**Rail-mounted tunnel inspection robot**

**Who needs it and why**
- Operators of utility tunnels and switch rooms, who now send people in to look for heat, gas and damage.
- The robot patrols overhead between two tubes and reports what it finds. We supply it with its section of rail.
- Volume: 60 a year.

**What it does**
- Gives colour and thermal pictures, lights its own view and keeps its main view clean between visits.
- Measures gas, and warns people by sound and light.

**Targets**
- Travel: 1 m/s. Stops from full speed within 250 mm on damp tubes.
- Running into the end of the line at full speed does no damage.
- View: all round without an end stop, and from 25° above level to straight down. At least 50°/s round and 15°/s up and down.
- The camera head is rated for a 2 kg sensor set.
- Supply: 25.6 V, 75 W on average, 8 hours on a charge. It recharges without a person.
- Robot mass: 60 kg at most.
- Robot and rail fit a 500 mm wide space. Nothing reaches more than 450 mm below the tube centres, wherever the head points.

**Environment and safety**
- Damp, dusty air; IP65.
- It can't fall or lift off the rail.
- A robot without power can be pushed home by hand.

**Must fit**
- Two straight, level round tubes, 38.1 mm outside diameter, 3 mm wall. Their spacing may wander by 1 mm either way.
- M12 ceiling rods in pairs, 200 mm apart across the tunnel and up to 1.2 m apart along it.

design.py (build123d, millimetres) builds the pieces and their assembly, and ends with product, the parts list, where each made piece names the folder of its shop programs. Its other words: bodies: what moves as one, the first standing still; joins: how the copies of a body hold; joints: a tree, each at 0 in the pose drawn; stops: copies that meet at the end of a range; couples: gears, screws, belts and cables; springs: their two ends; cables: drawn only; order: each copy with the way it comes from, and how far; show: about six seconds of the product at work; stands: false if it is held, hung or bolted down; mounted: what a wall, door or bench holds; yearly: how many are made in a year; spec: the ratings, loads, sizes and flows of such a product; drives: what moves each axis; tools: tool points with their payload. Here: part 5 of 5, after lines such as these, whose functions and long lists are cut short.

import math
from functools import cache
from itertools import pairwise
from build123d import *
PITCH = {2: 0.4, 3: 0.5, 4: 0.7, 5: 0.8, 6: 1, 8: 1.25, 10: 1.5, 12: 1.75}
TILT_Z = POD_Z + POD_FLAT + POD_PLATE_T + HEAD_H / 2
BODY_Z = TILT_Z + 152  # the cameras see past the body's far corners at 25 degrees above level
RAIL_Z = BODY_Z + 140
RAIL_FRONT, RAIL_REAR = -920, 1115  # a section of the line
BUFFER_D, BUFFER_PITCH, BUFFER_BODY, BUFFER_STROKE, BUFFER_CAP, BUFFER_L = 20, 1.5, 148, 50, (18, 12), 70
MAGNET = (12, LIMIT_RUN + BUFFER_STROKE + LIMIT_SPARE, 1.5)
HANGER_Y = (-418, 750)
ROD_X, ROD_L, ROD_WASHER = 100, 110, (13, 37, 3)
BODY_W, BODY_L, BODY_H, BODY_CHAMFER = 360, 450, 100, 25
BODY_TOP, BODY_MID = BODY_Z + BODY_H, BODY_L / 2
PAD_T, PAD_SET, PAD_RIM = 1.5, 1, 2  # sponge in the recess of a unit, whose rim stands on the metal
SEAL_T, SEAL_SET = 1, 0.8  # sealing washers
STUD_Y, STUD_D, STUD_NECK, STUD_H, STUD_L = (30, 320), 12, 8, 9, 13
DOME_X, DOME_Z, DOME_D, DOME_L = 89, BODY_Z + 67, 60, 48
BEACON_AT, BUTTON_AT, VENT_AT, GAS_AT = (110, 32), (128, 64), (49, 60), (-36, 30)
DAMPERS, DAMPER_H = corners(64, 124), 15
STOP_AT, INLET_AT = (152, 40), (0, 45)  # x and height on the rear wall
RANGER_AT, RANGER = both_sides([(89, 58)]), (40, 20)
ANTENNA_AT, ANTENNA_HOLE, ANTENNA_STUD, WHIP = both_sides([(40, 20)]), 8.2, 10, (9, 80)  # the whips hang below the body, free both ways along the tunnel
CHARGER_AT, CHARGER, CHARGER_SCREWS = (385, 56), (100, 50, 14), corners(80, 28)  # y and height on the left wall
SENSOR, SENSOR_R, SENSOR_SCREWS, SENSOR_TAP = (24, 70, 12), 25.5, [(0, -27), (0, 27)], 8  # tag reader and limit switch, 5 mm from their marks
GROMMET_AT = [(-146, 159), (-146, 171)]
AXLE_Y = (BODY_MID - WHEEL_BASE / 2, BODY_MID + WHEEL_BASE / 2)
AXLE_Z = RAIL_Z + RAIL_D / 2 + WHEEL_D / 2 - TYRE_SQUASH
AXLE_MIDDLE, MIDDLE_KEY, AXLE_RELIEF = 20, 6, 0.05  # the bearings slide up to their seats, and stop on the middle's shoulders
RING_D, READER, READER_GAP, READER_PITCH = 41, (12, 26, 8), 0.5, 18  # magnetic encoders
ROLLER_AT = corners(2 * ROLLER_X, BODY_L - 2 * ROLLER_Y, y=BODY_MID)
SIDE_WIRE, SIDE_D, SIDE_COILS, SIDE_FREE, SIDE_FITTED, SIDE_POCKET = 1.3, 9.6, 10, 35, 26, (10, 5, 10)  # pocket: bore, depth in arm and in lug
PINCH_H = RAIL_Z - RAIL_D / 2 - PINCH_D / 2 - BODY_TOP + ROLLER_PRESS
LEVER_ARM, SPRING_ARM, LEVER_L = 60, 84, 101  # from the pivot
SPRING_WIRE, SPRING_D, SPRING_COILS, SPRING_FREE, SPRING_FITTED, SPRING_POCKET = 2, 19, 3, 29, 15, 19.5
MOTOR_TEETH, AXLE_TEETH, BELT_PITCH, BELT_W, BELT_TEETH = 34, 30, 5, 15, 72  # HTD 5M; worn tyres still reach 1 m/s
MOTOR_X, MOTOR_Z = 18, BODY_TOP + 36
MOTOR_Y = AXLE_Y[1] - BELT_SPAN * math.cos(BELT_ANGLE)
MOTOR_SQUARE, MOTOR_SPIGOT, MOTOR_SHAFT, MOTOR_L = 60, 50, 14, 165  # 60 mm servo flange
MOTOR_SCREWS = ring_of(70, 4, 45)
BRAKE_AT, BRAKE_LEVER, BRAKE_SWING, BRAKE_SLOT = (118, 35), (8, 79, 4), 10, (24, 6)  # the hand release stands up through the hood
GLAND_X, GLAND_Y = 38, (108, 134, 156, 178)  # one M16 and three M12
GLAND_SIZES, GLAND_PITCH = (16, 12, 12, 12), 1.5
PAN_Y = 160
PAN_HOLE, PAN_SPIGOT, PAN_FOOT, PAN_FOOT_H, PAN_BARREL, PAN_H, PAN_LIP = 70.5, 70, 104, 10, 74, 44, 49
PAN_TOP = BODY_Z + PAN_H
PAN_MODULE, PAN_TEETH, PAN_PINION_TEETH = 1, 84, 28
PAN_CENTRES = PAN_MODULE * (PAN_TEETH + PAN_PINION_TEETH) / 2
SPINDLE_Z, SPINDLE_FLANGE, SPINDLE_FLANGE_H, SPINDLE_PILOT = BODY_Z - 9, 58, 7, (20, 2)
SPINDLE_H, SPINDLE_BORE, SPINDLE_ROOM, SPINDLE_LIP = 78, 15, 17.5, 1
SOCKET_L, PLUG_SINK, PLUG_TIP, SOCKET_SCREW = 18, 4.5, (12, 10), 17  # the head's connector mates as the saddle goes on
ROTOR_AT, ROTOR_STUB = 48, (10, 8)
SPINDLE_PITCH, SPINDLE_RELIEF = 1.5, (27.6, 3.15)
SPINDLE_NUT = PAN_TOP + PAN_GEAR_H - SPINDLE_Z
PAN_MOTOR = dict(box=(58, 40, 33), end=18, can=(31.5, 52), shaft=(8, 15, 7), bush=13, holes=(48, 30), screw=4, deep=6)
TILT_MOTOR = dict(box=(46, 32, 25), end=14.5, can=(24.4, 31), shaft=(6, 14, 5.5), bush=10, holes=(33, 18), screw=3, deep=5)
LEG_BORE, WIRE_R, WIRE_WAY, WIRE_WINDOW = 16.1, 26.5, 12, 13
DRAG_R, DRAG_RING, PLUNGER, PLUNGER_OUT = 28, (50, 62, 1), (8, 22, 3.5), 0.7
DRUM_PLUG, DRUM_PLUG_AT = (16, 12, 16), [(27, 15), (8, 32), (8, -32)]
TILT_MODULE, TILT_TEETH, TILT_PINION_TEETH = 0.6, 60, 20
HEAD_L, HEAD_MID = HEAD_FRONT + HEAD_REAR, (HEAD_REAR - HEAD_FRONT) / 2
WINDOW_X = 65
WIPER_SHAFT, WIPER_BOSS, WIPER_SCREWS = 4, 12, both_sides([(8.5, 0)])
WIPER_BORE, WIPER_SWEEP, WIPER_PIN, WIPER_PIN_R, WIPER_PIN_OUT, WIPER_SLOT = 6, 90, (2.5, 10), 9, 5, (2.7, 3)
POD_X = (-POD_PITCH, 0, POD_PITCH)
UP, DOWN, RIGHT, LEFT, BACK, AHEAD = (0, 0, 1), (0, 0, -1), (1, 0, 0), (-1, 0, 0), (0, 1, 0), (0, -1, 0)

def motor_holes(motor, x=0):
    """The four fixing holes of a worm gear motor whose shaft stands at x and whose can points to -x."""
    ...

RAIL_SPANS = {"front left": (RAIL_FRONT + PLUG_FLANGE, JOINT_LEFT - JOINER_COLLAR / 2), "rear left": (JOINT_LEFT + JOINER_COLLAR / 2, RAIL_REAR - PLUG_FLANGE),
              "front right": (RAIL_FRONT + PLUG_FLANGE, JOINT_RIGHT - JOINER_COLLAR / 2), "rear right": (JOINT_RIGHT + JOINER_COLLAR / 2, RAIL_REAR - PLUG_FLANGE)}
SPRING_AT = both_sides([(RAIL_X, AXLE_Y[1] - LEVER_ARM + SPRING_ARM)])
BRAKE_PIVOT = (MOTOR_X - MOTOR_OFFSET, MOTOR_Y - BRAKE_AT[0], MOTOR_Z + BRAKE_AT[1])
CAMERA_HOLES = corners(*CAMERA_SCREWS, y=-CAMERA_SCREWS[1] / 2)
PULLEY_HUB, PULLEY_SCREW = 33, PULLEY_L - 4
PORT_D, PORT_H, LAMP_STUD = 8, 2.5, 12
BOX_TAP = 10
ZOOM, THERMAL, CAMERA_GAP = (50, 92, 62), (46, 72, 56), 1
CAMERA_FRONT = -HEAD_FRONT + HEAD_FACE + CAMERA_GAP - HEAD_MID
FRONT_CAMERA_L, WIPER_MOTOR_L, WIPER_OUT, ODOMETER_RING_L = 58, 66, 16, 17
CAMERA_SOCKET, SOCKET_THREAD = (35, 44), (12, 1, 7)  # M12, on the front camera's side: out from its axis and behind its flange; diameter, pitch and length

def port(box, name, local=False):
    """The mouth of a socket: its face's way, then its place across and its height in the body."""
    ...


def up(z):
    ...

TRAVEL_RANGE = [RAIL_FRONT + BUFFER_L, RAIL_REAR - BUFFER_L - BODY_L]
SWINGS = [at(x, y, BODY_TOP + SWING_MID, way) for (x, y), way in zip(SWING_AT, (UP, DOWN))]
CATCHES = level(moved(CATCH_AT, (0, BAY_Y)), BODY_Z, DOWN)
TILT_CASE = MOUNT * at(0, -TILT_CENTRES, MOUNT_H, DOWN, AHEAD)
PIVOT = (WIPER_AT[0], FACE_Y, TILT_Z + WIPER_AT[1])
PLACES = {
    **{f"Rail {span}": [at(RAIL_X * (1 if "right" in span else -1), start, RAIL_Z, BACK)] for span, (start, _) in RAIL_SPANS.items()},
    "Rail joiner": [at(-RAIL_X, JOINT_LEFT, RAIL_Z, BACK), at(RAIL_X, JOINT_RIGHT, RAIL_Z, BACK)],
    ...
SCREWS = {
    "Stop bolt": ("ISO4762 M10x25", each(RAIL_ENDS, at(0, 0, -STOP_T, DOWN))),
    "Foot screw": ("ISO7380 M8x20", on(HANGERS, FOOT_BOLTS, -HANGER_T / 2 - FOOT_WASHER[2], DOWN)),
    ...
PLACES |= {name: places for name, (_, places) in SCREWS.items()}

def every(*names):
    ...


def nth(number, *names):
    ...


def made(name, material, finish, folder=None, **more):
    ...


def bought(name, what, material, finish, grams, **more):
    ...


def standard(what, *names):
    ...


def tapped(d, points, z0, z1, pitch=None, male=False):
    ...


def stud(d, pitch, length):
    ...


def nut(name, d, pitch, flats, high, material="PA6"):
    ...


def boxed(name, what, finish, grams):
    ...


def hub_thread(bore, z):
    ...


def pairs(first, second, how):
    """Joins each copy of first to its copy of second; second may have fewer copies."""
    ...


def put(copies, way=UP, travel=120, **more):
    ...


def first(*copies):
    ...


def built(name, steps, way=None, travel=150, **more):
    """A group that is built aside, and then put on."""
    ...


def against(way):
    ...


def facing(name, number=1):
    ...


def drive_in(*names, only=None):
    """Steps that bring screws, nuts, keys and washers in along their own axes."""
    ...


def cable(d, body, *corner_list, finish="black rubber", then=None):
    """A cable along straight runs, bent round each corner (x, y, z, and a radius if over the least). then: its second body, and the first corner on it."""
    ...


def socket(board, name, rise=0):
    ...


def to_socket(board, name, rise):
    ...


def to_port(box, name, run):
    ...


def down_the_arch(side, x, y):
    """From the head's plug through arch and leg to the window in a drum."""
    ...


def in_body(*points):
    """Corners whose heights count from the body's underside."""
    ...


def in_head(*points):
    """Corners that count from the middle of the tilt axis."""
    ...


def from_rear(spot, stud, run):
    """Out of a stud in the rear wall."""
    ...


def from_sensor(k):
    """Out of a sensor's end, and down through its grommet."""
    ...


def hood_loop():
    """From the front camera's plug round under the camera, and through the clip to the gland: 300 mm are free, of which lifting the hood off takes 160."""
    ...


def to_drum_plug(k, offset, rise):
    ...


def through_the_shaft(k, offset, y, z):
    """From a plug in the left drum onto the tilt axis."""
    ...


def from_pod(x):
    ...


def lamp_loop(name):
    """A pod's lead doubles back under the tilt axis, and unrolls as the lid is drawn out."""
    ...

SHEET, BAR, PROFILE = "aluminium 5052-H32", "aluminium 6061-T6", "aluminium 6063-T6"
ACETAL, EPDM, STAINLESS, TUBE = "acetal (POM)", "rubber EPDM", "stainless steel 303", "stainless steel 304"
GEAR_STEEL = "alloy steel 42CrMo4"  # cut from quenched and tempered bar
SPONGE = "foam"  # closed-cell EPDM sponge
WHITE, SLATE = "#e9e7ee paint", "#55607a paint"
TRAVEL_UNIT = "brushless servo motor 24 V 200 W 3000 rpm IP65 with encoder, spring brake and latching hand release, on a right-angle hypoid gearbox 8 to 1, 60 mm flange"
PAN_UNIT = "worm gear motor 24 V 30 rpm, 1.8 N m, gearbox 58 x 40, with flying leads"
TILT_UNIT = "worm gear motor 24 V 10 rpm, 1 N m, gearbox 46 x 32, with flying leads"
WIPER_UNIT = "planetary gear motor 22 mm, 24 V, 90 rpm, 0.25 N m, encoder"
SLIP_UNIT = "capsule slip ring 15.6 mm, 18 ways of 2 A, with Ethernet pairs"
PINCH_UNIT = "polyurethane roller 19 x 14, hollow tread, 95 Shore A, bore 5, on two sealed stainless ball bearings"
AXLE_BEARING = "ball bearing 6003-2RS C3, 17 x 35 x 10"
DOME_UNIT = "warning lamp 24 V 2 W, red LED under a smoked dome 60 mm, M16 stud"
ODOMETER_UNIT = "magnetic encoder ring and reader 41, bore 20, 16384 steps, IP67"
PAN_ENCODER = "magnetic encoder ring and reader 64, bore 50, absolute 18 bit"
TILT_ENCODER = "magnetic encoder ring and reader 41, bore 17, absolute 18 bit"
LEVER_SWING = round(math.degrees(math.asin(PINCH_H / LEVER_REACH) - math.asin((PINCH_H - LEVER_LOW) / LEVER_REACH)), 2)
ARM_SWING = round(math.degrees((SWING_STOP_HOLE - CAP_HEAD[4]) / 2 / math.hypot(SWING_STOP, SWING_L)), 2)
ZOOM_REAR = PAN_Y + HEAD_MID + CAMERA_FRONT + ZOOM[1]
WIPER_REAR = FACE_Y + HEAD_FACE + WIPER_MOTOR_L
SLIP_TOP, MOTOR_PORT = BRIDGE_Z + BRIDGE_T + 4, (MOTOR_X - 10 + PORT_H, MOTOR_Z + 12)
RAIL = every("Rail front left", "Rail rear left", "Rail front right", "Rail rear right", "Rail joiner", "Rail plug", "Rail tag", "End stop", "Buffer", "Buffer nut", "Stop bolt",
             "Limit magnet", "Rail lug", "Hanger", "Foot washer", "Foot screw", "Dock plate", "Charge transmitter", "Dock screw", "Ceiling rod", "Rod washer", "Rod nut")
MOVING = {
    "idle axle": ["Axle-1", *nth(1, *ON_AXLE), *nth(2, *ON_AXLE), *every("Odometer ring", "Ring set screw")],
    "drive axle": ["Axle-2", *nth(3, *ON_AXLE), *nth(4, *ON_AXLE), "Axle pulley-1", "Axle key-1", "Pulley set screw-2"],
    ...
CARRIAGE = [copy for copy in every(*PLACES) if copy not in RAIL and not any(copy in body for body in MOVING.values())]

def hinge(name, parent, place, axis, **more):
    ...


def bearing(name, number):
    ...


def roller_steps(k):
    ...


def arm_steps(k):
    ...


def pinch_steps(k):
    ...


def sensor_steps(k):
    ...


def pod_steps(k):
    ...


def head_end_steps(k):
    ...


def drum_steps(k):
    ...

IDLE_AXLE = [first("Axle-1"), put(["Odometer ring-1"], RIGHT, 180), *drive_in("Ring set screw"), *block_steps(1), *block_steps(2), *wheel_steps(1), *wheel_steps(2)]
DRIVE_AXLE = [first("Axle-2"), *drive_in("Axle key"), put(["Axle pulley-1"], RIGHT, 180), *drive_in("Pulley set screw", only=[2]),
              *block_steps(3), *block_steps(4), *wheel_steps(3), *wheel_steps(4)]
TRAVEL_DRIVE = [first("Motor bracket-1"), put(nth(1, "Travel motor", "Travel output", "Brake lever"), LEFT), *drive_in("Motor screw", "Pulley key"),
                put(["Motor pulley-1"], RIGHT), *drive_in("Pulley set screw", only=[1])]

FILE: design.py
DECK_STEPS = [
    first("Deck-1"), put(every("Deck insert"), DOWN, 35), put(every("Servo driver", "Router"), DOWN),
    *drive_in("Driver screw", "Router screw", "Power gland seal", "Signal gland seal", "Power gland", "Signal gland"),
    *built("travel drive", TRAVEL_DRIVE, UP), *drive_in("Bracket washer", "Bracket screw", "Spring seat", "Spring seat screw", "Pinch spring"),
    *pinch_steps(1), *pinch_steps(2), *drive_in("Pivot screw"), put(every("Notch cover")), *drive_in("Cover screw"),
    put(every("Deck grommet")), *sensor_steps(1), *sensor_steps(2), *drive_in("Sensor bracket screw"),
    *built("idle axle", IDLE_AXLE, UP), *built("drive axle", DRIVE_AXLE, UP), *drive_in("Block screw"),
    # the endless belt is passed over a wheel and its block before the axle is screwed down, then hung on the motor's pulley
    {"put": ["Belt-1"], "in_place": "threaded"},
    *arm_steps(1), *arm_steps(2), *drive_in("Lug screw"), put(every("Roller post", "Arm post")), *[step for k in range(1, 5) for step in roller_steps(k)],
    put(every("Post screw", "Arm post screw"), UP, 80), put(every("Keeper")), *drive_in("Keeper screw")]
# The camera's plug is screwed on last, with the hood held over the deck.
HOOD_STEPS = [
    first("Hood-1"), put(["Hood front-1"], AHEAD), put(["Hood rear-1"], BACK), put(every("Corner window"), path=[[0, 20, 0], [0, 0, -100]]), put(["Name plate-1"], AHEAD), put(["Lens bezel-1"], AHEAD),
    *drive_in("Bezel screw"), *built("lens", [first("Lens ring-1"), put(["Lens glass-1"], AHEAD)], AHEAD), put(["Front camera-1"], path=[[0, 20, 0], [0, 0, -140]]),
    put(every("Lens screw"), path=[[0, 70, 0], [0, 0, -140]]), put(["Camera plug-1"], path=[[20, 0, 0], [0, 0, -100]])]
PAN_STEPS = [
    first("Pan housing-1"), put(bearing("Pan", 1), DOWN), put(["Pan seal-1"], DOWN), put(["Pan spindle-1"], DOWN), put(["Pan spacer-1"]), put(bearing("Pan", 2)), *drive_in("Pan key", "Plate dowel"),
    *built("pan plate", [first("Pan motor plate-1"), *drive_in("Bridge dowel")], UP), *drive_in("Pan plate screw"),
    put(["Pan gear-1"]), put(["Pan lock nut-1"]), put(["Pan encoder ring-1"]), put(every("Bridge spacer")),
    *built("bridge", [first("Slip ring bridge-1"), put(["Pan encoder reader-1"], DOWN), *drive_in("Pan reader screw")], UP), *drive_in("Bridge screw"),
    put(["Head socket-1"]), *drive_in("Socket set screw"), *built("slip ring", [first("Slip ring-1", "Slip ring rotor-1"), put(["Rotor sleeve-1"], DOWN)], UP),
    *drive_in("Slip ring screw"), put(["Pan O-ring-1"], DOWN)]
PAN_DRIVE = [first("Pan motor carrier-1"), put(nth(1, "Pan motor", "Pan output"), DOWN), *drive_in("Pan motor screw"), put(["Pan pinion-1"]), *drive_in("Pinion set screw")]
BODY_STEPS = [
    first("Body shell-1"), *drive_in("Hatch nut"), put(every("Board standoff"), DOWN), put(["Body frame-1"]), put(["Body front-1"], AHEAD), put(["Body rear-1"], BACK),
    *drive_in("Lamp seal", "Button seal", "Vent seal", "Stop button seal", "Antenna seal"), put(nth(1, "Warning dome", "Warning LED"), AHEAD), put(nth(2, "Warning dome", "Warning LED"), AHEAD),
    *drive_in("Lifting stud", "Beacon", "Power button", "Vent"), put(every("Lamp nut")[:2], path=[[0, 35, 0], [0, 0, 120]]), put(["Lamp nut-3", "Button nut-1", "Vent nut-1"], path=[[0, 0, 35], [0, 20, 0], [0, 0, 100]]),
    put(["Stop button-1"], BACK), put(["Stop button nut-1"], path=[[0, -50, 0], [-40, 0, 0], [0, 0, 120]]),
    *drive_in("Rear sensor", "Supply socket", "Antenna"), put(every("Lamp nut")[3:] + every("Antenna nut"), path=[[0, -35, 0], [0, 0, 120]]),
    *drive_in("Charger gasket", "Charge receiver"), put(every("Charger screw"), path=[[35, 0, 0], [0, -20, 0], [0, 0, 120]]),
    *[put([name], path=[[0, 0, 2], [0, 30, 0], [0, 0, 120]]) for name in every("Gas gasket", "Gas module")],
    put(["Gas baffle-1"], DOWN), *drive_in("Baffle screw"),
    *built("pan stage", PAN_STEPS, UP), *drive_in("Pan foot screw"), put(["Axis board-1"]), *drive_in("Board screw"), put(["Contactor-1"]), *drive_in("Contactor screw"),
    put(every("Damper")), *drive_in("Damper screw"), *built("tray", [first("Computer tray-1"), put(["Computer-1"]), *drive_in("Computer screw")], UP), *drive_in("Tray screw"),
    # the pan motor goes in last, and so is changed with nothing but the deck off
    *built("pan drive", PAN_DRIVE, UP, path=[[7, 0, 0], [0, 0, 120]]), *drive_in("Carrier washer", "Carrier screw")]
SLED_STEPS = [
    first("Head lid-1"), put(every("Board spacer"), AHEAD), put(["Axis board-2"], AHEAD), *drive_in("Head board screw"), put(every("Camera bracket"), AHEAD), *drive_in("Shelf screw"),
    put(every("Zoom camera", "Thermal camera")), *drive_in("Camera screw")]
HEAD_STEPS = [
    first("Camera housing-1"), *built("zoom window", [first("Zoom cell-1"), put(["Zoom window-1"], AHEAD)], AHEAD),
    *built("thermal window", [first("Thermal cell-1"), put(["Thermal window-1"], AHEAD)], AHEAD),
    *built("wiper drive", [first("Wiper bush-1"), put(nth(1, "Wiper motor", "Wiper output"), BACK), *drive_in("Wiper motor screw"), put(every("Wiper seal", "Wiper pin"), AHEAD)], AHEAD),
    *built("wiper", [first("Wiper arm-1"), put(["Wiper spine-1"], BACK), put(["Wiper blade-1"], BACK)], AHEAD), *drive_in("Wiper set screw"),
    *head_end_steps(1), *head_end_steps(2),
    *built("pods", [first("Pod plate-1"), *[step for k in range(3) for step in pod_steps(k)], *drive_in("Pod screw", "Pod grommet")], DOWN), *drive_in("Pod plate screw"),
    *drum_steps(1), *drum_steps(2), *drive_in("Shaft bush"), put(["Lid O-ring-1"], BACK), *built("camera sled", SLED_STEPS, BACK), *drive_in("Lid screw")]
# The leads are drawn through arch and shaft with bare crimp contacts, which then click into the plugs in the open drums.
ARCH_STEPS = [first("Saddle-1"), put(["Arch-1"], DOWN), put(every("Arch lug"), DOWN), put(["Arch sleeve-1"]), put(every("Head plug", "Saddle dowel", "Saddle O-ring"))]
TILT_DRIVE = [first("Tilt motor mount-1"), put(nth(1, "Tilt motor", "Tilt output"), RIGHT), *drive_in("Tilt motor screw"), put(["Tilt pinion-1"], LEFT)]
ROBOT_STEPS = [
    *built("body", BODY_STEPS), put(["Deck gasket-1"]), put(every("Deck spacer")), *built("deck", DECK_STEPS, UP), *drive_in("Deck screw"), *built("hood", HOOD_STEPS, UP, 170), *drive_in("Hood screw"),
    *built("battery", [first("Battery hatch-1"), put(["Battery-1"]), *drive_in("Battery screw"), put(["Hatch gasket-1"]), put(every("Hatch spacer"))], DOWN),
    *drive_in("Hatch screw", "Catch washer", "Catch spacer", "Hatch catch", "Catch spring", "Catch screw"),
    *built("arch", ARCH_STEPS, DOWN), *drive_in("Saddle screw"), *built("head", HEAD_STEPS, DOWN), *drive_in("Leg screw"),
    put(["Tilt encoder reader-1"], LEFT), *drive_in("Tilt reader screw"), *built("tilt drive", TILT_DRIVE, RIGHT), *drive_in("Mount screw", "Drum plug", "Cap O-ring", "Drum cap", "Cap screw"),
    put(["Type plate-1"], path=[[0, 0, 5], [-120, 0, 0]]), *drive_in("Push mark")]
DOCK_STEPS = [first("Hanger-2"), put(["Dock plate-1"], LEFT), put(["Charge transmitter-1"], RIGHT), *drive_in("Dock screw")]
RAIL_STEPS = [
    *[step for k, (side, way) in enumerate((("left", LEFT), ("right", RIGHT)), 1) for step in built(f"{side} rail", [
        first(f"Rail joiner-{k}"), put([f"Rail front {side}-1"], AHEAD), put([f"Rail rear {side}-1"], BACK), put([f"Rail plug-{k}"], AHEAD), put([f"Rail plug-{k + 2}"], BACK),
        put([f"Rail lug-{k}", f"Rail lug-{k + 2}"], way)], UP if k > 1 else None)],
    put(["Hanger-1"], AHEAD, 600), *built("dock", DOCK_STEPS, BACK, RAIL_REAR - HANGER_Y[1] + 100), *drive_in("Foot washer", "Foot screw"), put(every("Rail tag", "Limit magnet"), DOWN, 30),
    put(every("Ceiling rod")), *drive_in("Rod washer"), put(every("Rod nut")[:4], UP, 100), put(every("Rod nut")[4:], DOWN, 30)]


def stop_steps(k):
    way = against(facing("End stop", k))
    return built(f"stop {k}", [first(f"End stop-{k}"), put([f"Buffer-{k}"], way), put([f"Buffer nut-{k}"], way, 160)], way)


# Supply: the pack gives 25.6 V (20 to 29 V) through its own 20 A fuse to the contactor's terminal block. The charge receiver (29 V 5 A, from the dock's transmitter)
# and the outside supply socket join it there, each through a diode and 7.5 A; on the socket the robot turns its head home without the pack.
#   Logic rail, 25.6 V 2.5 A, 4.3 A with the head's motors, 5 A fuse, switched by the power button; it stays live when the stop button is pressed:
#     computer, whose serial leads feed gas module, tag reader and both rear sensors; router, whose PoE port feeds the front camera;
#     body board (0.5 mm2, its own fuse 3 A) -> pan and tilt encoders on its 5 V; lamp outputs (1 A): two domes and the beacon; link (1.5 A): 1 A and RS-485 to the
#     head board -> wiper encoder on its 5 V; lamp outputs (1 A): three pods; link (1.5 A): both cameras.
#   Travel rail, 25.6 V 12 A peak, behind the contactor, whose coil runs through the stop button's first NC contact:
#     servo driver (1.5 mm2) -> travel motor, 10 A, 12 A peak, and its brake, which closes without current; motor encoder, odometer and limit switch come back to it.
#   The bridges' rail, 25.6 V 1.8 A peak, from a time-lag 2 A fuse on the body board, which bears the inrush into 440 uF, through the terminal block and the stop button's second NC contact, and back:
#     body board -> bridge a: pan motor, limited to 1.15 A; bridge b: tilt motor, limited to 0.32 A; on through the link to the
#     head board -> bridge b: wiper motor, limited to 0.32 A, with which it feels for its stop at park.
#   The video runs on Ethernet from the zoom camera to the router. The slip ring uses 17 of its 18 ways of 2 A, two each for the link's supply and return.
# Leads between body and deck lie in loops, so that the deck lifts 150 mm; those of the camera sled let it out by its whole 126 mm.
# The front camera's lead lets the hood lift clear of the brake lever, and is then unplugged.
CABLES = [
    cable(6, "carriage", *to_port("Battery", "out", 36)[::-1], *to_port("Contactor", "battery", 114), finish="red plastic"),  # its bend is the slack to lower the pack
    cable(4, "carriage", *in_body((-BODY_W / 2 - PAD_SET, *CHARGER_AT), (-152, *CHARGER_AT), (-152, 432, 33), (131, 432, 33), (131, 240, 33)), *to_port("Contactor", "charge", 72), finish="red plastic"),
    cable(4, "carriage", *from_rear(INLET_AT, LAMP_STUD, 13), *in_body((131, 426, 66), (131, 380, 66), (163.5, 300, 52)), *to_port("Contactor", "inlet", 13), finish="red plastic"),
    cable(3, "carriage", (STOP_AT[0], BODY_L + SEAL_SET - 47, BODY_Z + STOP_AT[1]), (STOP_AT[0], 230, BODY_Z + STOP_AT[1]), (STOP_AT[0], PAN_Y + 20, BODY_Z + 53), *to_port("Contactor", "stop", 18)),
    cable(2.5, "carriage", (*BUTTON_AT, BODY_Z - SEAL_SET + 29), (*BUTTON_AT, BODY_Z + 44), *to_port("Contactor", "button", 10)),
    cable(6, "carriage", *to_port("Contactor", "driver", 42)[::-1], *in_body((171, 45, 32), (171, 170, 32), (171, 170, 72)), *to_port("Servo driver", "supply", 118), finish="red plastic"),
    cable(3, "carriage", *to_port("Contactor", "router", 55)[::-1], *in_body((60, 33, 58), (60, 33, 84), (140, 36, 84), (140, 105, 82)), *to_port("Router", "supply", 22), finish="red plastic"),
    cable(3, "carriage", *to_port("Contactor", "board", 13)[::-1], (84, 74.5, BODY_Z + 36), *to_socket(0, "supply", 22.4), finish="red plastic"),
    cable(3, "carriage", *to_port("Contactor", "computer", 15)[::-1], *to_port("Computer", "supply", 25), finish="red plastic"),
    cable(3, "carriage", *to_port("Computer", "driver", 16)[::-1], *in_body((-167, 81, 46), (-167, 190, 46), (-167, 190, 72)), *to_port("Servo driver", "bus", 114)),
    cable(3, "carriage", *to_port("Computer", "board", 15)[::-1], (-20, 82.5, BODY_Z + 40), *to_socket(0, "bus", 22)),
    cable(3, "carriage", *to_port("Computer", "gas", 25)[::-1], *to_port("Gas module", "out", 23)),
    cable(4.5, "carriage", *to_port("Computer", "router", 22)[::-1], *in_body((-146, 228, 48), (-146, 340, 48), (-146, 340, 80), (-146, 228, 80)), *to_port("Router", "computer", 25), finish="blue plastic"),
    cable(2.5, "carriage", *from_sensor(0), *in_body((*GROMMET_AT[0], 76), (-158, 200, 70), (-158, 330, 66), (-158, 330, 36)), *to_port("Computer", "tag", 30)),
    cable(2.5, "carriage", *from_sensor(1), *in_body((*GROMMET_AT[1], 81), (-100, 150, 82)), *to_port("Servo driver", "limits", 25)),
    cable(2.5, "carriage", *from_rear(RANGER_AT[0], LAMP_STUD, 9), *in_body((-140, 430, 59)), port("Computer", "left")),
    cable(2.5, "carriage", *from_rear(RANGER_AT[1], LAMP_STUD, 9), *in_body((-130, 430, 66), (-130, 380, 59)), port("Computer", "right")),
    *[cable(2.5, "carriage", *from_rear(spot, ANTENNA_STUD, run), *in_body((x, 440 - run, 24), (x, 235, 24), (x, 235, 44), (x, 340, 44), (x, 340, 80)), port("Router", name))
      for spot, name, x, run in zip(ANTENNA_AT, ("left", "right"), (135, 144), (14, 9))],
    cable(6, "carriage", (MOTOR_PORT[0], GLAND_Y[0], MOTOR_PORT[1]), (GLAND_X, GLAND_Y[0], MOTOR_PORT[1]), *to_port("Servo driver", "motor", 21.5), finish="orange plastic"),
    cable(4.5, "carriage", (MOTOR_PORT[0], GLAND_Y[1], MOTOR_PORT[1]), (GLAND_X, GLAND_Y[1], MOTOR_PORT[1]), (GLAND_X, GLAND_Y[1], BODY_Z + 76), *to_port("Servo driver", "feedback", 25)),
    cable(4.5, "carriage", *hood_loop(), *to_port("Router", "camera", 33.5), finish="blue plastic"),
    cable(3.5, "carriage", (54, AXLE_Y[0] + READER[1] / 2, BODY_Z + 158), (54, 156, BODY_Z + 158), (GLAND_X, GLAND_Y[3], BODY_Z + 152), (GLAND_X, GLAND_Y[3], BODY_Z + 79), *to_port("Servo driver", "odometer", 25)),
    cable(2.5, "carriage", (-DOME_X, LAMP_STUD - SEAL_SET, DOME_Z), (-DOME_X, 28, DOME_Z), (-DOME_X, 28, BODY_Z + 49), *to_socket(0, "lamp a", 35)),
    cable(2.5, "carriage", (DOME_X, LAMP_STUD - SEAL_SET, DOME_Z), (DOME_X, 28, DOME_Z), (DOME_X, 28, BODY_Z + 39), *to_socket(0, "lamp b", 25)),
    cable(2.5, "carriage", (*BEACON_AT, BODY_Z - SEAL_SET + LAMP_STUD), (*BEACON_AT, BODY_Z + 33), *to_socket(0, "lamp c", 19)),
    cable(3, "carriage", *to_socket(0, "motor a", 14)[::-1], (85, 130, BODY_Z + 27.5), (135, 130, BODY_Z + 27.5), (135, PAN_Y - PAN_MOTOR["can"][0] / 2, BODY_Z + 27.5)),
    cable(2.5, "carriage", (-38, PAN_Y - READER[1] / 2, BODY_Z + 66.5), (-38, 108, BODY_Z + 66.5), (-25, 90, BODY_Z + 50), *to_socket(0, "encoder a", 36)),
    cable(3, "carriage", (2, PAN_Y + 3, SLIP_TOP), *in_body((2, PAN_Y + 3, 88), (-120, 190, 85), (-120, 214, 85), (30, 214, 85)), *to_port("Router", "head", 22), finish="blue plastic"),
    cable(3, "carriage", (1, PAN_Y - 2, SLIP_TOP), (1, PAN_Y - 2, BODY_Z + 88), (1, 106, BODY_Z + 88), (1, 106, BODY_Z + 54), *to_socket(0, "link", 40)),
    cable(2.5, "carriage", (-2.5, PAN_Y - 2, SLIP_TOP), (-2.5, PAN_Y - 2, BODY_Z + 87), (-5, 110, BODY_Z + 87), (-5, 110, BODY_Z + 46), *to_socket(0, "motor b", 32)),
    cable(2.5, "carriage", (-5, PAN_Y + 1, SLIP_TOP), (-5, PAN_Y + 1, BODY_Z + 87), (-11, 104, BODY_Z + 87), (-11, 104, BODY_Z + 43), *to_socket(0, "encoder b", 29)),
    cable(6, "yoke", (0, PAN_Y, SPINDLE_Z + ROTOR_AT - ROTOR_STUB[1]), (0, PAN_Y, SPINDLE_Z + SPINDLE_LIP + SOCKET_L)),
    cable(2.5, "yoke", *down_the_arch(1, 2.4, 0), *in_head((185, 0, WIRE_R)), *to_drum_plug(0, (4, 2), 8.5)),
    cable(2.5, "yoke", *in_head(*[(173, -DRUM_PLUG_AT[0][1], z) for z in (DRUM_PLUG_AT[0][0] - DRUM_PLUG[0] / 2, TILT_MOTOR["can"][0] / 2)])),
    cable(2.5, "yoke", *down_the_arch(-1, -2.2, 0), *in_head((-164, 0, WIRE_R), (-164, 22, 0), (-164, 0, -26), (-152, 0, -26))),
    cable(3, "yoke", *down_the_arch(-1, 0, 2.8), *in_head((-174, 2.8, WIRE_R)), *to_drum_plug(1, (4, 0), 14)),
    cable(3, "yoke", *down_the_arch(-1, 0, -2.8), *in_head((-174, -2.8, WIRE_R)), *to_drum_plug(2, (4, 0), 14), finish="blue plastic"),
    cable(3, "yoke", *through_the_shaft(1, (-1, 0), 0.9, 1.6), *in_head((-5, 0.9, 1.6), (-5, -66, 6), (-5, -66, 36), (28.5, 0, 36)), *to_socket(1, "supply", 21), finish="red plastic", then=("head", 3)),
    cable(2.5, "yoke", *through_the_shaft(1, (-5, 0), 0.9, -1.6), *in_head((-26, 0.9, -1.6), (-26, -66, 0), (-26, -66, 24)), socket(1, "bus"), then=("head", 3)),
    cable(3, "yoke", *through_the_shaft(2, (-4, 0), -1.8, 0), *in_head((3, -1.8, 0), (3, -66, -2), (10, -66, 17), (10, 18, 8), (78, 26, 0)), (78, ZOOM_REAR, TILT_Z), finish="blue plastic", then=("head", 3)),
    cable(3, "head", *to_socket(1, "link", 14)[::-1], (WINDOW_X, PAN_Y + 24, TILT_Z + 14), (WINDOW_X, ZOOM_REAR, TILT_Z + 14)),
    cable(2.5, "head", (-WINDOW_X, PAN_Y + HEAD_MID + CAMERA_FRONT + THERMAL[1], TILT_Z - 10), (-WINDOW_X, PAN_Y + 22, TILT_Z - 10), (52, PAN_Y + 22, TILT_Z - 10), (52, ZOOM_REAR, TILT_Z - 10)),
    cable(2.5, "head", (PIVOT[0], WIPER_REAR, PIVOT[2]), *in_head((20, 2, -37), (20, 2, -15), (20, -68, -15), (20, -68, 24)), *to_socket(1, "motor b", 26)),
    cable(2.5, "head", (PIVOT[0] + 6, WIPER_REAR, PIVOT[2] + 4), *in_head((26, -2, -33), (30, -2, 8), (30, -70, 8), (34, -70, -21), (34, 5, -22)), *to_socket(1, "encoder b", 16)),
    cable(2.5, "head", *from_pod(POD_X[0]), *in_head((-35, -45, -41)), *lamp_loop("lamp a")),
    cable(2.5, "head", *from_pod(POD_X[1]), *in_head((-25, -45, -41)), *lamp_loop("lamp b")),
    cable(2.5, "head", *from_pod(POD_X[2]), *in_head((POD_X[2], -8, -41)), *lamp_loop("lamp c")),
]

product = {
    "name": "Rail-mounted tunnel inspection robot",
    "yearly": 60,
    "pieces": {
        **{k: v for span in RAIL_SPANS for k, v in made(f"Rail {span}", TUBE, "stainless steel").items()},
        **made("Rail joiner", TUBE, "stainless steel"),
        **made("Rail plug", TUBE, "stainless steel"),
        **made("End stop", "mild steel S235", "zinc steel"),
        **made("Hanger", "mild steel S235", "#c9ccd0 paint"),
        **made("Rail lug", TUBE, "stainless steel"),
        **made("Dock plate", "mild steel S235", "#c9ccd0 paint"),
        **made("Body shell", SHEET, WHITE),
        **made("Body front", SHEET, WHITE),
        **made("Body rear", SHEET, WHITE),
        **made("Body frame", SHEET, WHITE),
        **made("Lifting stud", STAINLESS, "stainless steel", threads=stud(5, PITCH[5], STUD_L)),
        **made("Deck gasket", SPONGE, "black rubber"),
        **made("Battery hatch", SHEET, WHITE),
        **made("Hatch gasket", SPONGE, "black rubber"),
        **made("Hatch catch", ACETAL, "white plastic"),
        **made("Computer tray", SHEET, "aluminium"),
        **made("Gas gasket", SPONGE, "black rubber"),
        **made("Charger gasket", SPONGE, "black rubber"),
        **made("Gas baffle", ACETAL, "white plastic"),
        **made("Axis board", "FR4", "green plastic"),
        **made("Deck", BAR, WHITE),
        **made("Deck insert", STAINLESS, "stainless steel"),
        **made("Bearing block", "mild steel S235", "zinc steel"),
        **made("Axle", "steel C45", "nickel"),
        **made("Wheel hub", BAR, "aluminium"),
        **made("Tyre", "TPU", "#26262a plastic"),
        **made("Motor bracket", BAR, "aluminium"),
        **made("Roller post", STAINLESS, "stainless steel"),
        **made("Arm post", STAINLESS, "stainless steel"),
        **made("Roller arm", BAR, "aluminium"),
        **made("Arm pivot", STAINLESS, "stainless steel"),
        **made("Spring lug", BAR, "aluminium"),
        **made("Roller spring", TUBE, "stainless steel"),
        **made("Sensor bracket", SHEET, WHITE),
        **made("Guide roller", ACETAL, "white plastic"),
        **made("Keeper", ACETAL, "white plastic"),
        **made("Pivot block", BAR, "aluminium"),
        **made("Pinch lever", BAR, "aluminium"),
        **made("Pinch spring", TUBE, "stainless steel"),
        **made("Notch cover", SHEET, WHITE),
        **made("Hood", SHEET, WHITE),
        **made("Hood front", SHEET, WHITE),
        **made("Hood rear", SHEET, WHITE),
        **made("Corner window", "acrylic", "#18223c plastic"),
        **made("Name plate", SHEET, "black paint"),
        **made("Lens bezel", BAR, "chrome"),
        **made("Lens ring", BAR, "#4a4856 paint"),
        **made("Pan housing", BAR, "aluminium"),
        **made("Pan spindle", STAINLESS, "stainless steel", threads=tapped(30, [(0, 0)], SPINDLE_NUT, SPINDLE_H, SPINDLE_PITCH, True)),
        **made("Pan spacer", STAINLESS, "stainless steel"),
        **made("Pan gear", GEAR_STEEL, "blackened steel"),
        **made("Pan pinion", GEAR_STEEL, "blackened steel"),
        **made("Pan motor plate", BAR, "aluminium"),
        **made("Pan motor carrier", BAR, "aluminium"),
        **made("Slip ring bridge", SHEET, "aluminium"),
        **made("Saddle", BAR, WHITE),
        **made("Arch", BAR, WHITE),  # drawn tube, bent soft and then aged
        **made("Arch lug", BAR, WHITE),
        **made("Drum", BAR, WHITE),
        **made("Drum cap", BAR, WHITE),
        **made("Type plate", SHEET, "#2a3038 paint"),
        **made("Tilt motor mount", BAR, "aluminium"),
        **made("Tilt pinion", GEAR_STEEL, "blackened steel"),
        **made("Tilt gear", GEAR_STEEL, "blackened steel"),
        **made("Tilt shaft", STAINLESS, "stainless steel"),
        **made("Camera housing", PROFILE, WHITE),
        **made("End plate", BAR, WHITE),
        **made("Head lid", TUBE, WHITE),
        **made("Camera bracket", SHEET, "aluminium"),
        **made("Zoom cell", BAR, "#3a3a42 paint"),
        **made("Thermal cell", BAR, "#222226 paint"),
        **made("Wiper bush", BAR, WHITE),
        **made("Wiper arm", BAR, "#3c4660 paint"),
        **made("Wiper spine", "stainless spring steel 301", WHITE, flexible=True),
        **made("Pod plate", BAR, WHITE),
        **made("Infrared pod shell", BAR, WHITE, "pod_shell"),
        **made("Lamp pod shell", BAR, SLATE, "pod_shell"),
        **made("Pod core", BAR, "aluminium"),
        **made("Infrared window", "acrylic", "#1c1c26 plastic", "pod_window"),  # a black grade that passes infrared
        **made("Lamp window", "acrylic", "clear", "pod_window"),
        **made("Pod eye", "acrylic", "white plastic"),
        **boxed("Battery", "LiFePO4 battery pack 25.6 V 30 Ah with protection board, thermistor, 20 A fuse and keyed plug", "blue plastic", 6500),
        **boxed("Contactor", "DC contactor 24 V 30 A with a terminal block, two diodes and blade fuses of 5 and 7.5 A", "black plastic", 160),
        **boxed("Computer", "fanless industrial computer 9 to 36 V 12 W, six serial ports with 24 V out", "dark grey paint", 800),
        **boxed("Servo driver", "servo driver 24 V 10 A, 25 A peak, with brake output, two limit and two encoder inputs", "black paint", 300),
        **boxed("Router", "industrial Wi-Fi router 9 to 36 V 4 W, three Ethernet ports, one with 24 V PoE out", "dark grey paint", 220),
        **boxed("Gas module", "gas sensor module 24 V 1 W for O2, CH4, CO and H2S, with temperature and humidity", "grey plastic", 140),
        **bought("Charge receiver", "wireless charge receiver 29 V 150 W, potted, brass inserts", "ABS", "black plastic", 220, threads=tapped(4, CHARGER_SCREWS, PAD_SET, BOX_TAP)),
        **bought("Charge transmitter", "wireless charge transmitter 48 V 170 W, gap 5 to 15 mm, potted, brass inserts, M12 socket", "ABS", "black plastic", 240, threads=tapped(4, CHARGER_SCREWS, PAD_SET, BOX_TAP)),
        **bought("Tag reader", "RFID tag reader 24 V 1 W, IP67, brass inserts", "ABS", "grey plastic", 45, threads=tapped(4, SENSOR_SCREWS, 0, SENSOR_TAP)),
        **bought("Limit switch", "magnetic limit switch 24 V, one NC contact for each pole, IP67, brass inserts", "ABS", "grey plastic", 35, threads=tapped(4, SENSOR_SCREWS, 0, SENSOR_TAP)),
        **bought("Rail tag", "flexible on-metal RFID tag 50 x 12 x 1.5, self-adhesive", "PET", "grey plastic", 1),
        **bought("Push mark", "polyester label 100 x 36 x 0.5, yellow, printed with a hand, self-adhesive", "PET", "#f2c014 plastic", 2.5),
        **bought("Limit magnet", f"flexible neodymium magnet strip {MAGNET[1]} x 12 x 1.5, one pole a face, self-adhesive", "PET", "grey plastic", 26),  # north out at the front, south at the rear
        **bought("Rear sensor", "ultrasonic obstacle sensor 24 V 0.5 W, 0.2 to 4 m, RS-485, IP67, M16 stud", "ABS", "black plastic", 40, threads=stud(16, 1.5, LAMP_STUD)),
        **bought("Supply socket", "panel socket M16, 2 poles, 30 V 10 A, keyed, IP67 with its cap", "brass", "nickel", 26, threads=stud(16, 1.5, LAMP_STUD)),
        **bought("Antenna", "elbow whip antenna 2.4 GHz, IP67, M8 stud", "ABS", "black plastic", 18, threads=stud(8, 1, ANTENNA_STUD)),
        **bought("Warning dome", DOME_UNIT, "PC", "#2e2428 plastic", 60, threads=stud(16, 1.5, LAMP_STUD)),
        **bought("Warning LED", DOME_UNIT, "PC", "#ff2a20 plastic", 2),
        **bought("Beacon", "alarm lamp with buzzer 24 V 1 W, LED under a red dome 28 mm, M16 stud", "PC", "#7a1218 plastic", 22, threads=stud(16, 1.5, LAMP_STUD)),
        **bought("Power button", "latching push button 19 mm, 24 V 5 A, IP65", "brass", "black chrome", 38, threads=stud(19, 1, 12)),
        **bought("Vent", "membrane vent plug M12x1.5", "PA6", "white plastic", 3, threads=stud(12, 1.5, 10)),
        **bought("Stop button", "emergency stop button 22 mm, 40 mm head, twist release, 2 NC", "PA6", "red plastic", 56, threads=stud(22, 1.5, 13)),
        **nut("Lamp nut", 16, 1.5, 22, 5), **nut("Button nut", 19, 1, 22, 2.5, "brass"), **nut("Vent nut", 12, 1.5, 17, 5), **nut("Stop button nut", 22, 1.5, 26, 4),
        **nut("Antenna nut", 8, 1, 13, 4, "brass"),
        **{k: v for name, size in (("Lamp seal", "16 x 22"), ("Button seal", "19 x 25"), ("Vent seal", "12 x 19"), ("Stop button seal", "22 x 29"), ("Antenna seal", "8 x 14"),
                                   ("Power gland seal", "16 x 20"), ("Signal gland seal", "12 x 16"))
           for k, v in bought(name, f"flat sealing washer {size} x 1", EPDM, "black rubber", 0.2).items()},
        **bought("Shaft bush", "cable bush with rim for a 9 mm hole", "PA6", "black plastic", 0.3),
        **bought("Arch sleeve", "nylon sleeve 9 x 9.9 x 6", "PA6", "white plastic", 0.1),
        **bought("Rotor sleeve", "soft silicone tube 9.6 x 18, cut 8 long", "silicone", "black rubber", 1.7),  # it drives the rotor, and lets it find its own axis
        **bought("Head socket", "round blind-mate socket insert 17.4 mm, 18 ways of 3 A, keyed", "PA6", "black plastic", 7),
        **bought("Head plug", "round blind-mate plug insert 14.9 mm, 18 ways of 3 A, keyed", "PA6", "black plastic", 5),
        **bought("Drum plug", "wire-to-wire plug and socket, 6 ways of 3 A, keyed and latched, in an adhesive holder", "PA6", "white plastic", 3),
        **bought("Drag plunger", "spring plunger M8 x 22, acetal pin, stainless, 10 to 38 N", "stainless steel", "stainless steel", 6, threads=stud(8, PITCH[8], PLUNGER[1])),
        **bought("Drag ring", "shim ring 50 x 62 x 1, stainless, DIN 988", "stainless steel", "stainless steel", 8),
        **bought("Tilt shim", "shim ring 25 x 35 x 0.5, steel, DIN 988", "steel", "bright steel", 1.8),
        **bought("Wiper blade", "wiper rubber, silicone profile, back 4 x 1, lip 0.6 x 6, cut 46 long", "silicone", "clear", 0.4),

        **bought("Catch screw", "shoulder screw 6 x 12, M5, ISO 7379, stainless", "stainless steel", "stainless steel", 6.3, threads=stud(5, PITCH[5], 9.5)),
        **bought("Catch spacer", "spacer sleeve 6.2 x 10 x 6, nylon", "PA6", "white plastic", 0.3),
        **bought("Catch spring", "wave spring 6.4 x 10, stainless, free height 2, 12 N at 0.7", "stainless steel", "stainless steel", 0.1),
        **bought("Foot washer", "heavy washer DIN 7349 8.4 x 21 x 4, stainless", "stainless steel", "stainless steel", 9.2),
        **bought("Rod washer", "large washer ISO7093 M12, 37 x 3, zinc plated", "steel", "zinc steel", 22),
        **bought("Arm washer", "large washer ISO7093 M6, 18 x 1.6, stainless", "stainless steel", "stainless steel", 2.8),
        **{k: v for name in ("Pod grommet", "Deck grommet") for k, v in bought(name, "sleeve grommet 2.2 x 6.4 x 13", "silicone", "black rubber", 0.4).items()},
        **bought("Deck spacer", "spacer ring 6.4 x 10 x 2", "stainless steel", "stainless steel", 0.7),
        **bought("Hatch spacer", "spacer ring 5.3 x 10 x 2", "stainless steel", "stainless steel", 0.9),
        **bought("Spring seat", "spacer ring 4.3 x 14 x 2.5", "stainless steel", "stainless steel", 2.7),
        **bought("Lid O-ring", "O-ring 165 x 2, EPDM", EPDM, "black rubber", 1.9),
        **bought("Pinch roller", PINCH_UNIT, "TPU", "#26262a plastic", 6),
        **bought("Pinch bearing", PINCH_UNIT, "stainless steel", "stainless steel", 2),
        **bought("Pinch pin", "dowel pin ISO 8734 5 x 22, hardened and ground stainless", "stainless steel 420", "stainless steel", 3.4),
        **bought("Power gland", "cable gland M16x1.5, IP68", "PA6", "grey plastic", 7, threads=stud(16, GLAND_PITCH, 8)),
        **bought("Signal gland", "cable gland M12x1.5, IP68", "PA6", "grey plastic", 4, threads=stud(12, GLAND_PITCH, 8)),
        **bought("Buffer", "hydraulic shock absorber M20x1.5, stroke 50, 60 J, with a cap", "steel", "nickel", 290,
                 threads=tapped(BUFFER_D, [(0, 0)], BUFFER_L - BUFFER_CAP[1] - BUFFER_STROKE, BUFFER_L - BUFFER_CAP[1] - BUFFER_STROKE - BUFFER_BODY, BUFFER_PITCH, True)),
        **bought("Damper", "rubber buffer mount 15 x 15 M4, two tapped holes", "rubber", "black rubber", 7, threads=tapped(4, [(0, 0)], 0, 6.5) + tapped(4, [(0, 0)], DAMPER_H, DAMPER_H - 6.5)),
        **bought("Travel motor", TRAVEL_UNIT, "aluminium", "black paint", 2900, threads=tapped(5, MOTOR_SCREWS, 0, -BOX_TAP)),
        **bought("Travel output", TRAVEL_UNIT, "steel", "steel", 80),
        **bought("Brake lever", TRAVEL_UNIT, "steel", "zinc steel", 20),
        **bought("Motor pulley", "timing pulley HTD 5M, 34 teeth, 15 mm belt, bore 14, keyway", "aluminium 6061", "aluminium", 121, threads=hub_thread(MOTOR_SHAFT, PULLEY_SCREW)),
        **bought("Axle pulley", "timing pulley HTD 5M, 30 teeth, 15 mm belt, bore 20, keyway", "aluminium 6061", "aluminium", 82, threads=hub_thread(AXLE_MIDDLE, PULLEY_SCREW)),
        **bought("Belt", "timing belt round-tooth 5 mm, 15 wide, endless, 360 long, 72 teeth", "rubber", "black rubber", 18.5, flexible=True),
        **bought("Odometer ring", ODOMETER_UNIT, "steel", "steel", 98, threads=hub_thread(AXLE_MIDDLE, ODOMETER_RING_L - 4)),
        **bought("Odometer reader", ODOMETER_UNIT, "zinc", "black plastic", 12),
        **bought("Front camera", "wide-angle IP camera, PoE 24 V 3 W, with obstacle detection, M12 socket, IP67", "aluminium", "black paint", 210,
                 threads=[{"male": True, "d": SOCKET_THREAD[0], "pitch": SOCKET_THREAD[1],
                           "from": [CAMERA_SOCKET[0] - SOCKET_THREAD[2], 0, -CAMERA_SOCKET[1]], "to": [CAMERA_SOCKET[0], 0, -CAMERA_SOCKET[1]]}]),
        **bought("Camera plug", "elbow plug M12, 8 poles, X-coded, IP67, moulded on its Ethernet lead", "PA6", "black plastic", 12,
                 threads=tapped(SOCKET_THREAD[0], [(0, 0)], 0, SOCKET_THREAD[2], SOCKET_THREAD[1])),
        **bought("Cable clip", "self-adhesive cable clip for a 4.5 mm lead", "PA6", "black plastic", 0.5),
        **bought("Lens glass", "window 48 x 3, coated glass", "glass", "#101014 plastic", 14),
        **bought("Pan motor", PAN_UNIT, "zinc alloy", "zinc alloy", 390, threads=tapped(4, motor_holes(PAN_MOTOR), 0, -PAN_MOTOR["deep"])),
        **bought("Pan output", PAN_UNIT, "steel", "steel", 20),
        **bought("Pan bearing outer", "ball bearing 6006-2RS, 30 x 55 x 13", "steel", "steel", 82),
        **bought("Pan bearing inner", "ball bearing 6006-2RS, 30 x 55 x 13", "steel", "steel", 38),
        **bought("Pan seal", "rotary shaft seal 40 x 62 x 7, type A, nbr", "rubber", "black rubber", 24),
        **bought("Pan lock nut", "self-locking slotted bearing nut KM6, M30x1.5", "steel", "steel", 43, threads=tapped(30, [(0, 0)], 0, 7, SPINDLE_PITCH)),
        **bought("Pan encoder ring", PAN_ENCODER, "steel", "dark grey paint", 70),
        **bought("Pan encoder reader", PAN_ENCODER, "zinc", "black plastic", 12),
        **bought("Bridge spacer", "spacer sleeve 4.3 x 8 x 22, aluminium", "aluminium", "aluminium", 2),
        **bought("Slip ring", SLIP_UNIT, "PC", "black plastic", 22),
        **bought("Slip ring rotor", SLIP_UNIT, "PC", "brass", 6),
        **bought("Tilt motor", TILT_UNIT, "zinc alloy", "zinc alloy", 147, threads=tapped(3, motor_holes(TILT_MOTOR), 0, -TILT_MOTOR["deep"])),
        **bought("Tilt output", TILT_UNIT, "steel", "steel", 9),
        **bought("Tilt seal", "rotary shaft seal 20 x 35 x 7, type A, nbr", "rubber", "black rubber", 10),
        **bought("Tilt encoder ring", TILT_ENCODER, "steel", "dark grey paint", 75),
        **bought("Tilt encoder reader", TILT_ENCODER, "zinc", "black plastic", 12),
        **bought("Zoom camera", "30x zoom IP camera block 1080p, 24 V 6 W, with a second video input", "aluminium", "black paint", 330, threads=tapped(3, CAMERA_HOLES, 0, 6)),
        **bought("Thermal camera", "uncooled thermal camera core 384 x 288 with lens, 2 W", "aluminium", "black paint", 240, threads=tapped(3, CAMERA_HOLES, 0, 6)),
        **bought("Zoom window", "window 52 x 3, coated glass", "glass", "#4a5062 plastic", 16),
        **bought("Thermal window", "window 35 x 3, germanium, hard carbon coated", "glass", "#141416 plastic", 15),
        **bought("Board spacer", "spacer sleeve 3.2 x 6 x 8, aluminium", "aluminium", "aluminium", 0.4),
        **bought("Wiper motor", WIPER_UNIT, "steel", "nickel", 105, threads=tapped(2, WIPER_SCREWS, 0, -4)),
        **bought("Wiper output", WIPER_UNIT, "steel", "steel", 3),
        **bought("Wiper seal", "rotary shaft seal 4 x 12 x 5, type A, nbr", "rubber", "black rubber", 1),
        **bought("Infrared lamp", "infrared LED ring module 24 V 3 W, 850 nm, with daylight sensor", "aluminium", "black plastic", 20),
        **bought("Spot lamp", "white LED spot module 24 V 6 W with reflector", "aluminium", "white plastic", 22),
        **bought("Wheel washer", "large washer DIN 440 5.5 x 18 x 2", "stainless steel", "stainless steel", 3.6),
        **{k: v for name in ("Wheel key", "Pulley key") for k, v in bought(name, "parallel key DIN6885 A 5 x 5 x 20, steel C45", "steel C45", "bright steel", 3.7).items()},
        **bought("Pan key", "parallel key DIN6885 A 6 x 6 x 12, steel C45", "steel C45", "bright steel", 3),
        **bought("Axle key", "parallel key DIN6885 A 6 x 6 x 20, steel C45", "steel C45", "bright steel", 5.3),
        **bought("Tilt key", "parallel key DIN6885 A 3 x 3 x 10, steel C45", "steel C45", "bright steel", 0.7),
        **{k: v for name in ("Axle circlip", "Shaft circlip") for k, v in bought(name, "shaft circlip DIN 471 17 x 1, groove 16.2 x 1.1", "spring steel", "blackened spring steel", 0.8, flexible=True).items()},
        **bought("Drum circlip", "bore circlip DIN 472 35 x 1.5, groove 37 x 1.6", "spring steel", "blackened spring steel", 3.3, flexible=True),
        **bought("Axle bearing outer", AXLE_BEARING, "steel", "steel", 27), **bought("Axle bearing inner", AXLE_BEARING, "steel", "steel", 12),
        **standard("BEARING 6003", "Tilt bearing outer", "Tilt bearing inner"),
        **standard("BEARING 6000", "Roller bearing outer", "Roller bearing inner"),
        **standard("ORING 76x2", "Pan O-ring"), **standard("ORING 44x2", "Pod O-ring"), **standard("ORING 28x2", "Saddle O-ring"), **standard("ORING 90x1.5", "Cap O-ring"),
        **standard("CLINCH M5", "Hatch nut"), **standard("STANDOFF M3x12", "Board standoff"), **standard("ISO4035 M20x1.5", "Buffer nut"),
        **standard("ISO7089 M5", "Catch washer"), **standard("ISO7089 M4", "Carrier washer"),
        **standard("ISO2338 3x10", "Plate dowel", "Saddle dowel"), **standard("ISO2338 4x30", "Bridge dowel"), **standard("ISO2338 2.5x10", "Wiper pin"),
        **standard(f"ROD M12x{ROD_L}", "Ceiling rod"), **standard("ISO4032 M12", "Rod nut"), **standard("ISO7089 M6", "Bracket washer", "Post washer"),
        **{name: {"bought": size, "material": "stainless steel", "finish": "stainless steel"} for name, (size, _) in SCREWS.items()},
    },
    "bodies": {"rail": RAIL, "carriage": CARRIAGE, **MOVING},
    "joins": [
        # TIG welds; those on the rail's running faces are ground flush, those of the body are tight
        *[[f"Rail {end} {side}-1", other, "weld"] for k, side in enumerate(("left", "right"), 1) for j, end in enumerate(("front", "rear"))
          for other in (f"Rail joiner-{k}", f"Rail plug-{k + 2 * j}", f"Rail lug-{k + 2 * j}")], ["Dock plate-1", "Hanger-2", "weld"],
        *pairs("Body front", "Body shell", "weld"), *pairs("Body rear", "Body shell", "weld"), *pairs("Body frame", "Body shell", "weld"),
        *pairs("Body frame", "Body front", "weld"), *pairs("Body frame", "Body rear", "weld"),
        *pairs("Hood front", "Hood", "weld"), *pairs("Hood rear", "Hood", "weld"), *pairs("Arch", "Saddle", "weld"), *pairs("Arch lug", "Arch", "weld"),
        *pairs("Hatch nut", "Body shell", "press"), *pairs("Board standoff", "Body shell", "press"), *pairs("Deck insert", "Deck", "press"),
        *pairs("Axle bearing outer", "Bearing block", "press"), *pairs("Axle bearing inner", "Axle", "press"),
        *pairs("Roller bearing outer", "Guide roller", "press"),
        *[[f"Roller bearing inner-{2 * k + j}", post, "press"] for k, post in enumerate(every("Roller post", "Arm post")) for j in (1, 2)],
        *pairs("Pan bearing outer", "Pan housing", "press"), *pairs("Pan bearing inner", "Pan spindle", "press"), *pairs("Pan seal", "Pan housing", "press"),
        *pairs("Tilt bearing inner", "Tilt shaft", "press"), *pairs("Tilt seal", "Drum", "press"),
        *pairs("Wiper seal", "Wiper bush", "press"), *pairs("Pinch pin", "Pinch lever", "press"),
        *pairs("Plate dowel", "Pan housing", "press"), *pairs("Bridge dowel", "Pan motor plate", "press"), *pairs("Saddle dowel", "Saddle", "press"), *pairs("Wiper pin", "Wiper bush", "press"),
        *pairs("Rotor sleeve", "Slip ring rotor", "press"), *pairs("Rotor sleeve", "Pan spindle", "press"),
        *pairs("Pod grommet", "Pod plate", "press"), *pairs("Deck grommet", "Deck", "press"),
        *pairs("Axle circlip", "Axle", "snap"), *pairs("Drum circlip", "Drum", "snap"), *pairs("Shaft circlip", "Tilt shaft", "snap"),
        *pairs("Tyre", "Wheel hub", "overmould"),  # on a knurl
        # silicone
        *pairs("Corner window", "Hood front", "glue"), *pairs("Name plate", "Hood front", "glue"), *pairs("Lens glass", "Lens ring", "glue"),
        *pairs("Zoom window", "Zoom cell", "glue"), *pairs("Thermal window", "Thermal cell", "glue"), *pairs("Wiper blade", "Wiper spine", "glue"),
        *pairs("Infrared window", "Infrared pod shell", "glue"), *pairs("Lamp window", "Lamp pod shell", "glue"), *pairs("Pod eye", "Infrared window", "glue"),
        *pairs("Head plug", "Saddle", "glue"), ["Type plate-1", "Drum cap-2", "glue"], ["Shaft bush-1", "Tilt shaft-2", "glue"], *pairs("Arch sleeve", "Saddle", "glue"),
        ["Push mark-1", "Body front-1", "glue"], ["Push mark-2", "Body rear-1", "glue"],  # their own adhesive
        # epoxy; tags, magnets, the cable clip and the plugs' holders have their own adhesive
        *pairs("Zoom cell", "Camera housing", "glue"), *pairs("Thermal cell", "Camera housing", "glue"), *pairs("Wiper bush", "Camera housing", "glue"),
        *pairs("Wiper spine", "Wiper arm", "glue"), *pairs("Pan encoder ring", "Pan gear", "glue"), *pairs("Drag ring", "End plate", "glue"), ["Cable clip-1", "Bearing block-1", "glue"],
        *[[f"{mark}-{k}", f"Rail {end} left-1", "glue"] for mark in ("Rail tag", "Limit magnet") for k, end in enumerate(("front", "rear"), 1)],
        *[[plug, floor, "glue"] for plug, floor in zip(every("Drum plug"), ("Tilt motor mount-1", "Drum-2", "Drum-2"))],
        # flange sealant between screwed faces, and silicone round the arch's lugs; retaining compound in the tilt gears' bores, against the play of key and flat
        *pairs("End plate", "Camera housing", "glue"), *pairs("Tilt shaft", "End plate", "glue"), *pairs("Tilt pinion", "Tilt output", "glue"), *pairs("Drum", "Arch lug", "glue"),
        ["Tilt gear-1", "Tilt shaft-1", "glue"],
    ],
    "joints": [
        {"name": "travel", "type": "slide", "on": "rail", "moves": "carriage", "at": [0, BODY_MID, RAIL_Z], "axis": list(BACK), "range": TRAVEL_RANGE},
        hinge("idle axle", "carriage", (0, AXLE_Y[0], AXLE_Z), RIGHT),
        hinge("drive axle", "carriage", (0, AXLE_Y[1], AXLE_Z), RIGHT),
        hinge("travel output", "carriage", (MOTOR_X, MOTOR_Y, MOTOR_Z), RIGHT),
        hinge("brake release", "carriage", BRAKE_PIVOT, LEFT, range=[0, BRAKE_SWING], holds_by=["Brake lever-1", "Travel motor-1"]),
        *[hinge(f"arm {k}", "carriage", swing.position, facing("Roller arm", k), range=[-ARM_SWING, 0]) for k, swing in enumerate(SWINGS, 1)],
        *[hinge(f"roller {k}", parent, (x, y, RAIL_Z), UP) for k, ((x, y), parent) in enumerate(zip(ROLLER_AT, ("carriage", "carriage", "arm 1", "arm 2")), 1)],
        *[hinge(f"catch {k}", "carriage", catch.position, UP, holds_by=[f"Catch spring-{k}", f"Hatch catch-{k}"]) for k, catch in enumerate(CATCHES, 1)],
        *[hinge(f"lever {k}", "carriage", (x, AXLE_Y[1] - LEVER_ARM, BODY_TOP + PINCH_H), RIGHT, range=[-LEVER_SWING, 0]) for k, (x, _) in enumerate(SPRING_AT, 1)],
        *[hinge(f"pinch roller {k}", f"lever {k}", (x, AXLE_Y[1], BODY_TOP + PINCH_H), RIGHT) for k, (x, _) in enumerate(SPRING_AT, 1)],
        hinge("pan", "carriage", (0, PAN_Y, BODY_Z + PAN_H / 2), UP, moves="yoke"),  # endless, through the slip ring
        hinge("pan output", "carriage", (PAN_CENTRES, PAN_Y, PAN_TOP), UP),
        hinge("tilt", "yoke", (0, PAN_Y, TILT_Z), RIGHT, moves="head", range=[-30, 90]),
        hinge("tilt output", "yoke", TILT_CASE.position, RIGHT),
        hinge("wiper", "head", PIVOT, BACK, range=[0, WIPER_SWEEP]),
    ],
    "stops": [{"joint": "travel", "at": TRAVEL_RANGE[0], "between": ["Body front-1", "Buffer-1"]}, {"joint": "travel", "at": TRAVEL_RANGE[1], "between": ["Body rear-1", "Buffer-3"]},
              *[{"joint": f"lever {k}", "at": -LEVER_SWING, "between": [f"Pinch lever-{k}", "Deck-1"]} for k in (1, 2)],
              *[{"joint": f"lever {k}", "at": 0, "between": [f"Pinch roller-{k}", f"Rail rear {side}-1"]} for k, side in enumerate(("left", "right"), 1)],
              *[{"joint": f"arm {k}", "at": -ARM_SWING, "between": [f"Roller arm-{k}", f"Arm stop screw-{k}"]} for k in (1, 2)],
              *[{"joint": f"arm {k}", "at": 0, "between": [f"Guide roller-{k + 2}", "Rail rear right-1"]} for k in (1, 2)],
              *[{"joint": "brake release", "at": end, "between": ["Brake lever-1", "Travel motor-1"]} for end in (0, BRAKE_SWING)],
              *[{"joint": "wiper", "at": end, "between": ["Wiper arm-1", "Wiper pin-1"]} for end in (0, WIPER_SWEEP)]],
    "springs": [*[{"copy": f"Pinch spring-{k}", "from": ["carriage", [x, y, BODY_TOP]], "to": [f"lever {k}", [x, y, BODY_TOP + SPRING_FITTED]]} for k, (x, y) in enumerate(SPRING_AT, 1)],
                *[{"copy": f"Roller spring-{k}", "from": ["carriage", list(seat.position)], "to": [f"arm {k}", list((seat * up(SIDE_FITTED)).position)]} for k, seat in enumerate(PLACES["Roller spring"], 1)]],
    "couples": [
        {"follows": "drive axle", "drive": "travel", "between": ["Tyre-3", "Rail rear right-1"], "friction": True},
        {"follows": "idle axle", "drive": "travel", "between": ["Tyre-1", "Rail rear right-1"], "friction": True},
        *[{"follows": f"roller {k}", "drive": "travel", "between": [f"Guide roller-{k}", f"Rail rear {'left' if k < 3 else 'right'}-1"], "friction": True} for k in range(1, 5)],
        *[{"follows": f"pinch roller {k}", "drive": "travel", "between": [f"Pinch roller-{k}", f"Rail rear {side}-1"], "friction": True} for k, side in enumerate(("left", "right"), 1)],
        {"follows": "travel output", "drive": "drive axle", "ratio": AXLE_TEETH / MOTOR_TEETH, "between": ["Motor pulley-1", "Axle pulley-1"], "belt": "Belt-1"},
        {"follows": "pan output", "drive": "pan", "ratio": -PAN_TEETH / PAN_PINION_TEETH, "between": ["Pan pinion-1", "Pan gear-1"]},
        {"follows": "tilt output", "drive": "tilt", "ratio": -TILT_TEETH / TILT_PINION_TEETH, "between": ["Tilt pinion-1", "Tilt gear-1"]},
    ],
    "drives": [
        # 0.64 N m x 8 x 0.89 x 30 / 34 on wheels of 26 mm radius, and 1.2 times as much at 12 A; with the axle unloaded by the thrust the tyres pass 215 N at a friction of 0.5
        {"joint": "travel", "by": ["Travel motor-1", "Travel output-1"], "rated": 155, "peak": 186, "speed": 1000, "brake": True},
        # 1.8 and 1 N m x 3 x 0.95, speeds without load; there is no brake, but the worms lock themselves and hold both axes
        {"joint": "pan", "by": ["Pan motor-1", "Pan output-1"], "rated": 5.1, "peak": 8, "speed": 60, "brake": True},
        {"joint": "tilt", "by": ["Tilt motor-1", "Tilt output-1"], "rated": 2.85, "peak": 4.5, "speed": 20, "brake": True},
        {"joint": "wiper", "by": ["Wiper motor-1", "Wiper output-1"], "rated": 0.25, "peak": 0.5, "speed": 400},
    ],
    "tools": [{"on": "Camera housing-1", "at": [0, PAN_Y - 35, TILT_Z], "payload_kg": 2}],
    "cables": CABLES,
    "order": [*RAIL_STEPS, *built("robot", ROBOT_STEPS, BACK, RAIL_REAR + 100), *[step for k in range(1, 5) for step in stop_steps(k)], *drive_in("Stop bolt")],
    "show": [{"move": {"travel": -300}, "seconds": 1.2}, {"move": {"pan": 90, "tilt": 20}, "seconds": 1.2}, {"light": True, "seconds": 0.4},
             {"move": {"pan": -90, "tilt": 65, "travel": 260}, "seconds": 2}, {"move": {"pan": 0, "tilt": 0, "travel": 0}, "seconds": 1.5},
             {"move": {"wiper": 90}, "seconds": 0.5}, {"move": {"wiper": 0}, "seconds": 0.5}],
    "stands": False,
    "mounted": every("Ceiling rod"),
    "spec": {"grams": 43000 + 20000, "volts": 25.6, "watts": 75, "run_hours": 8, "ip": 65},
}
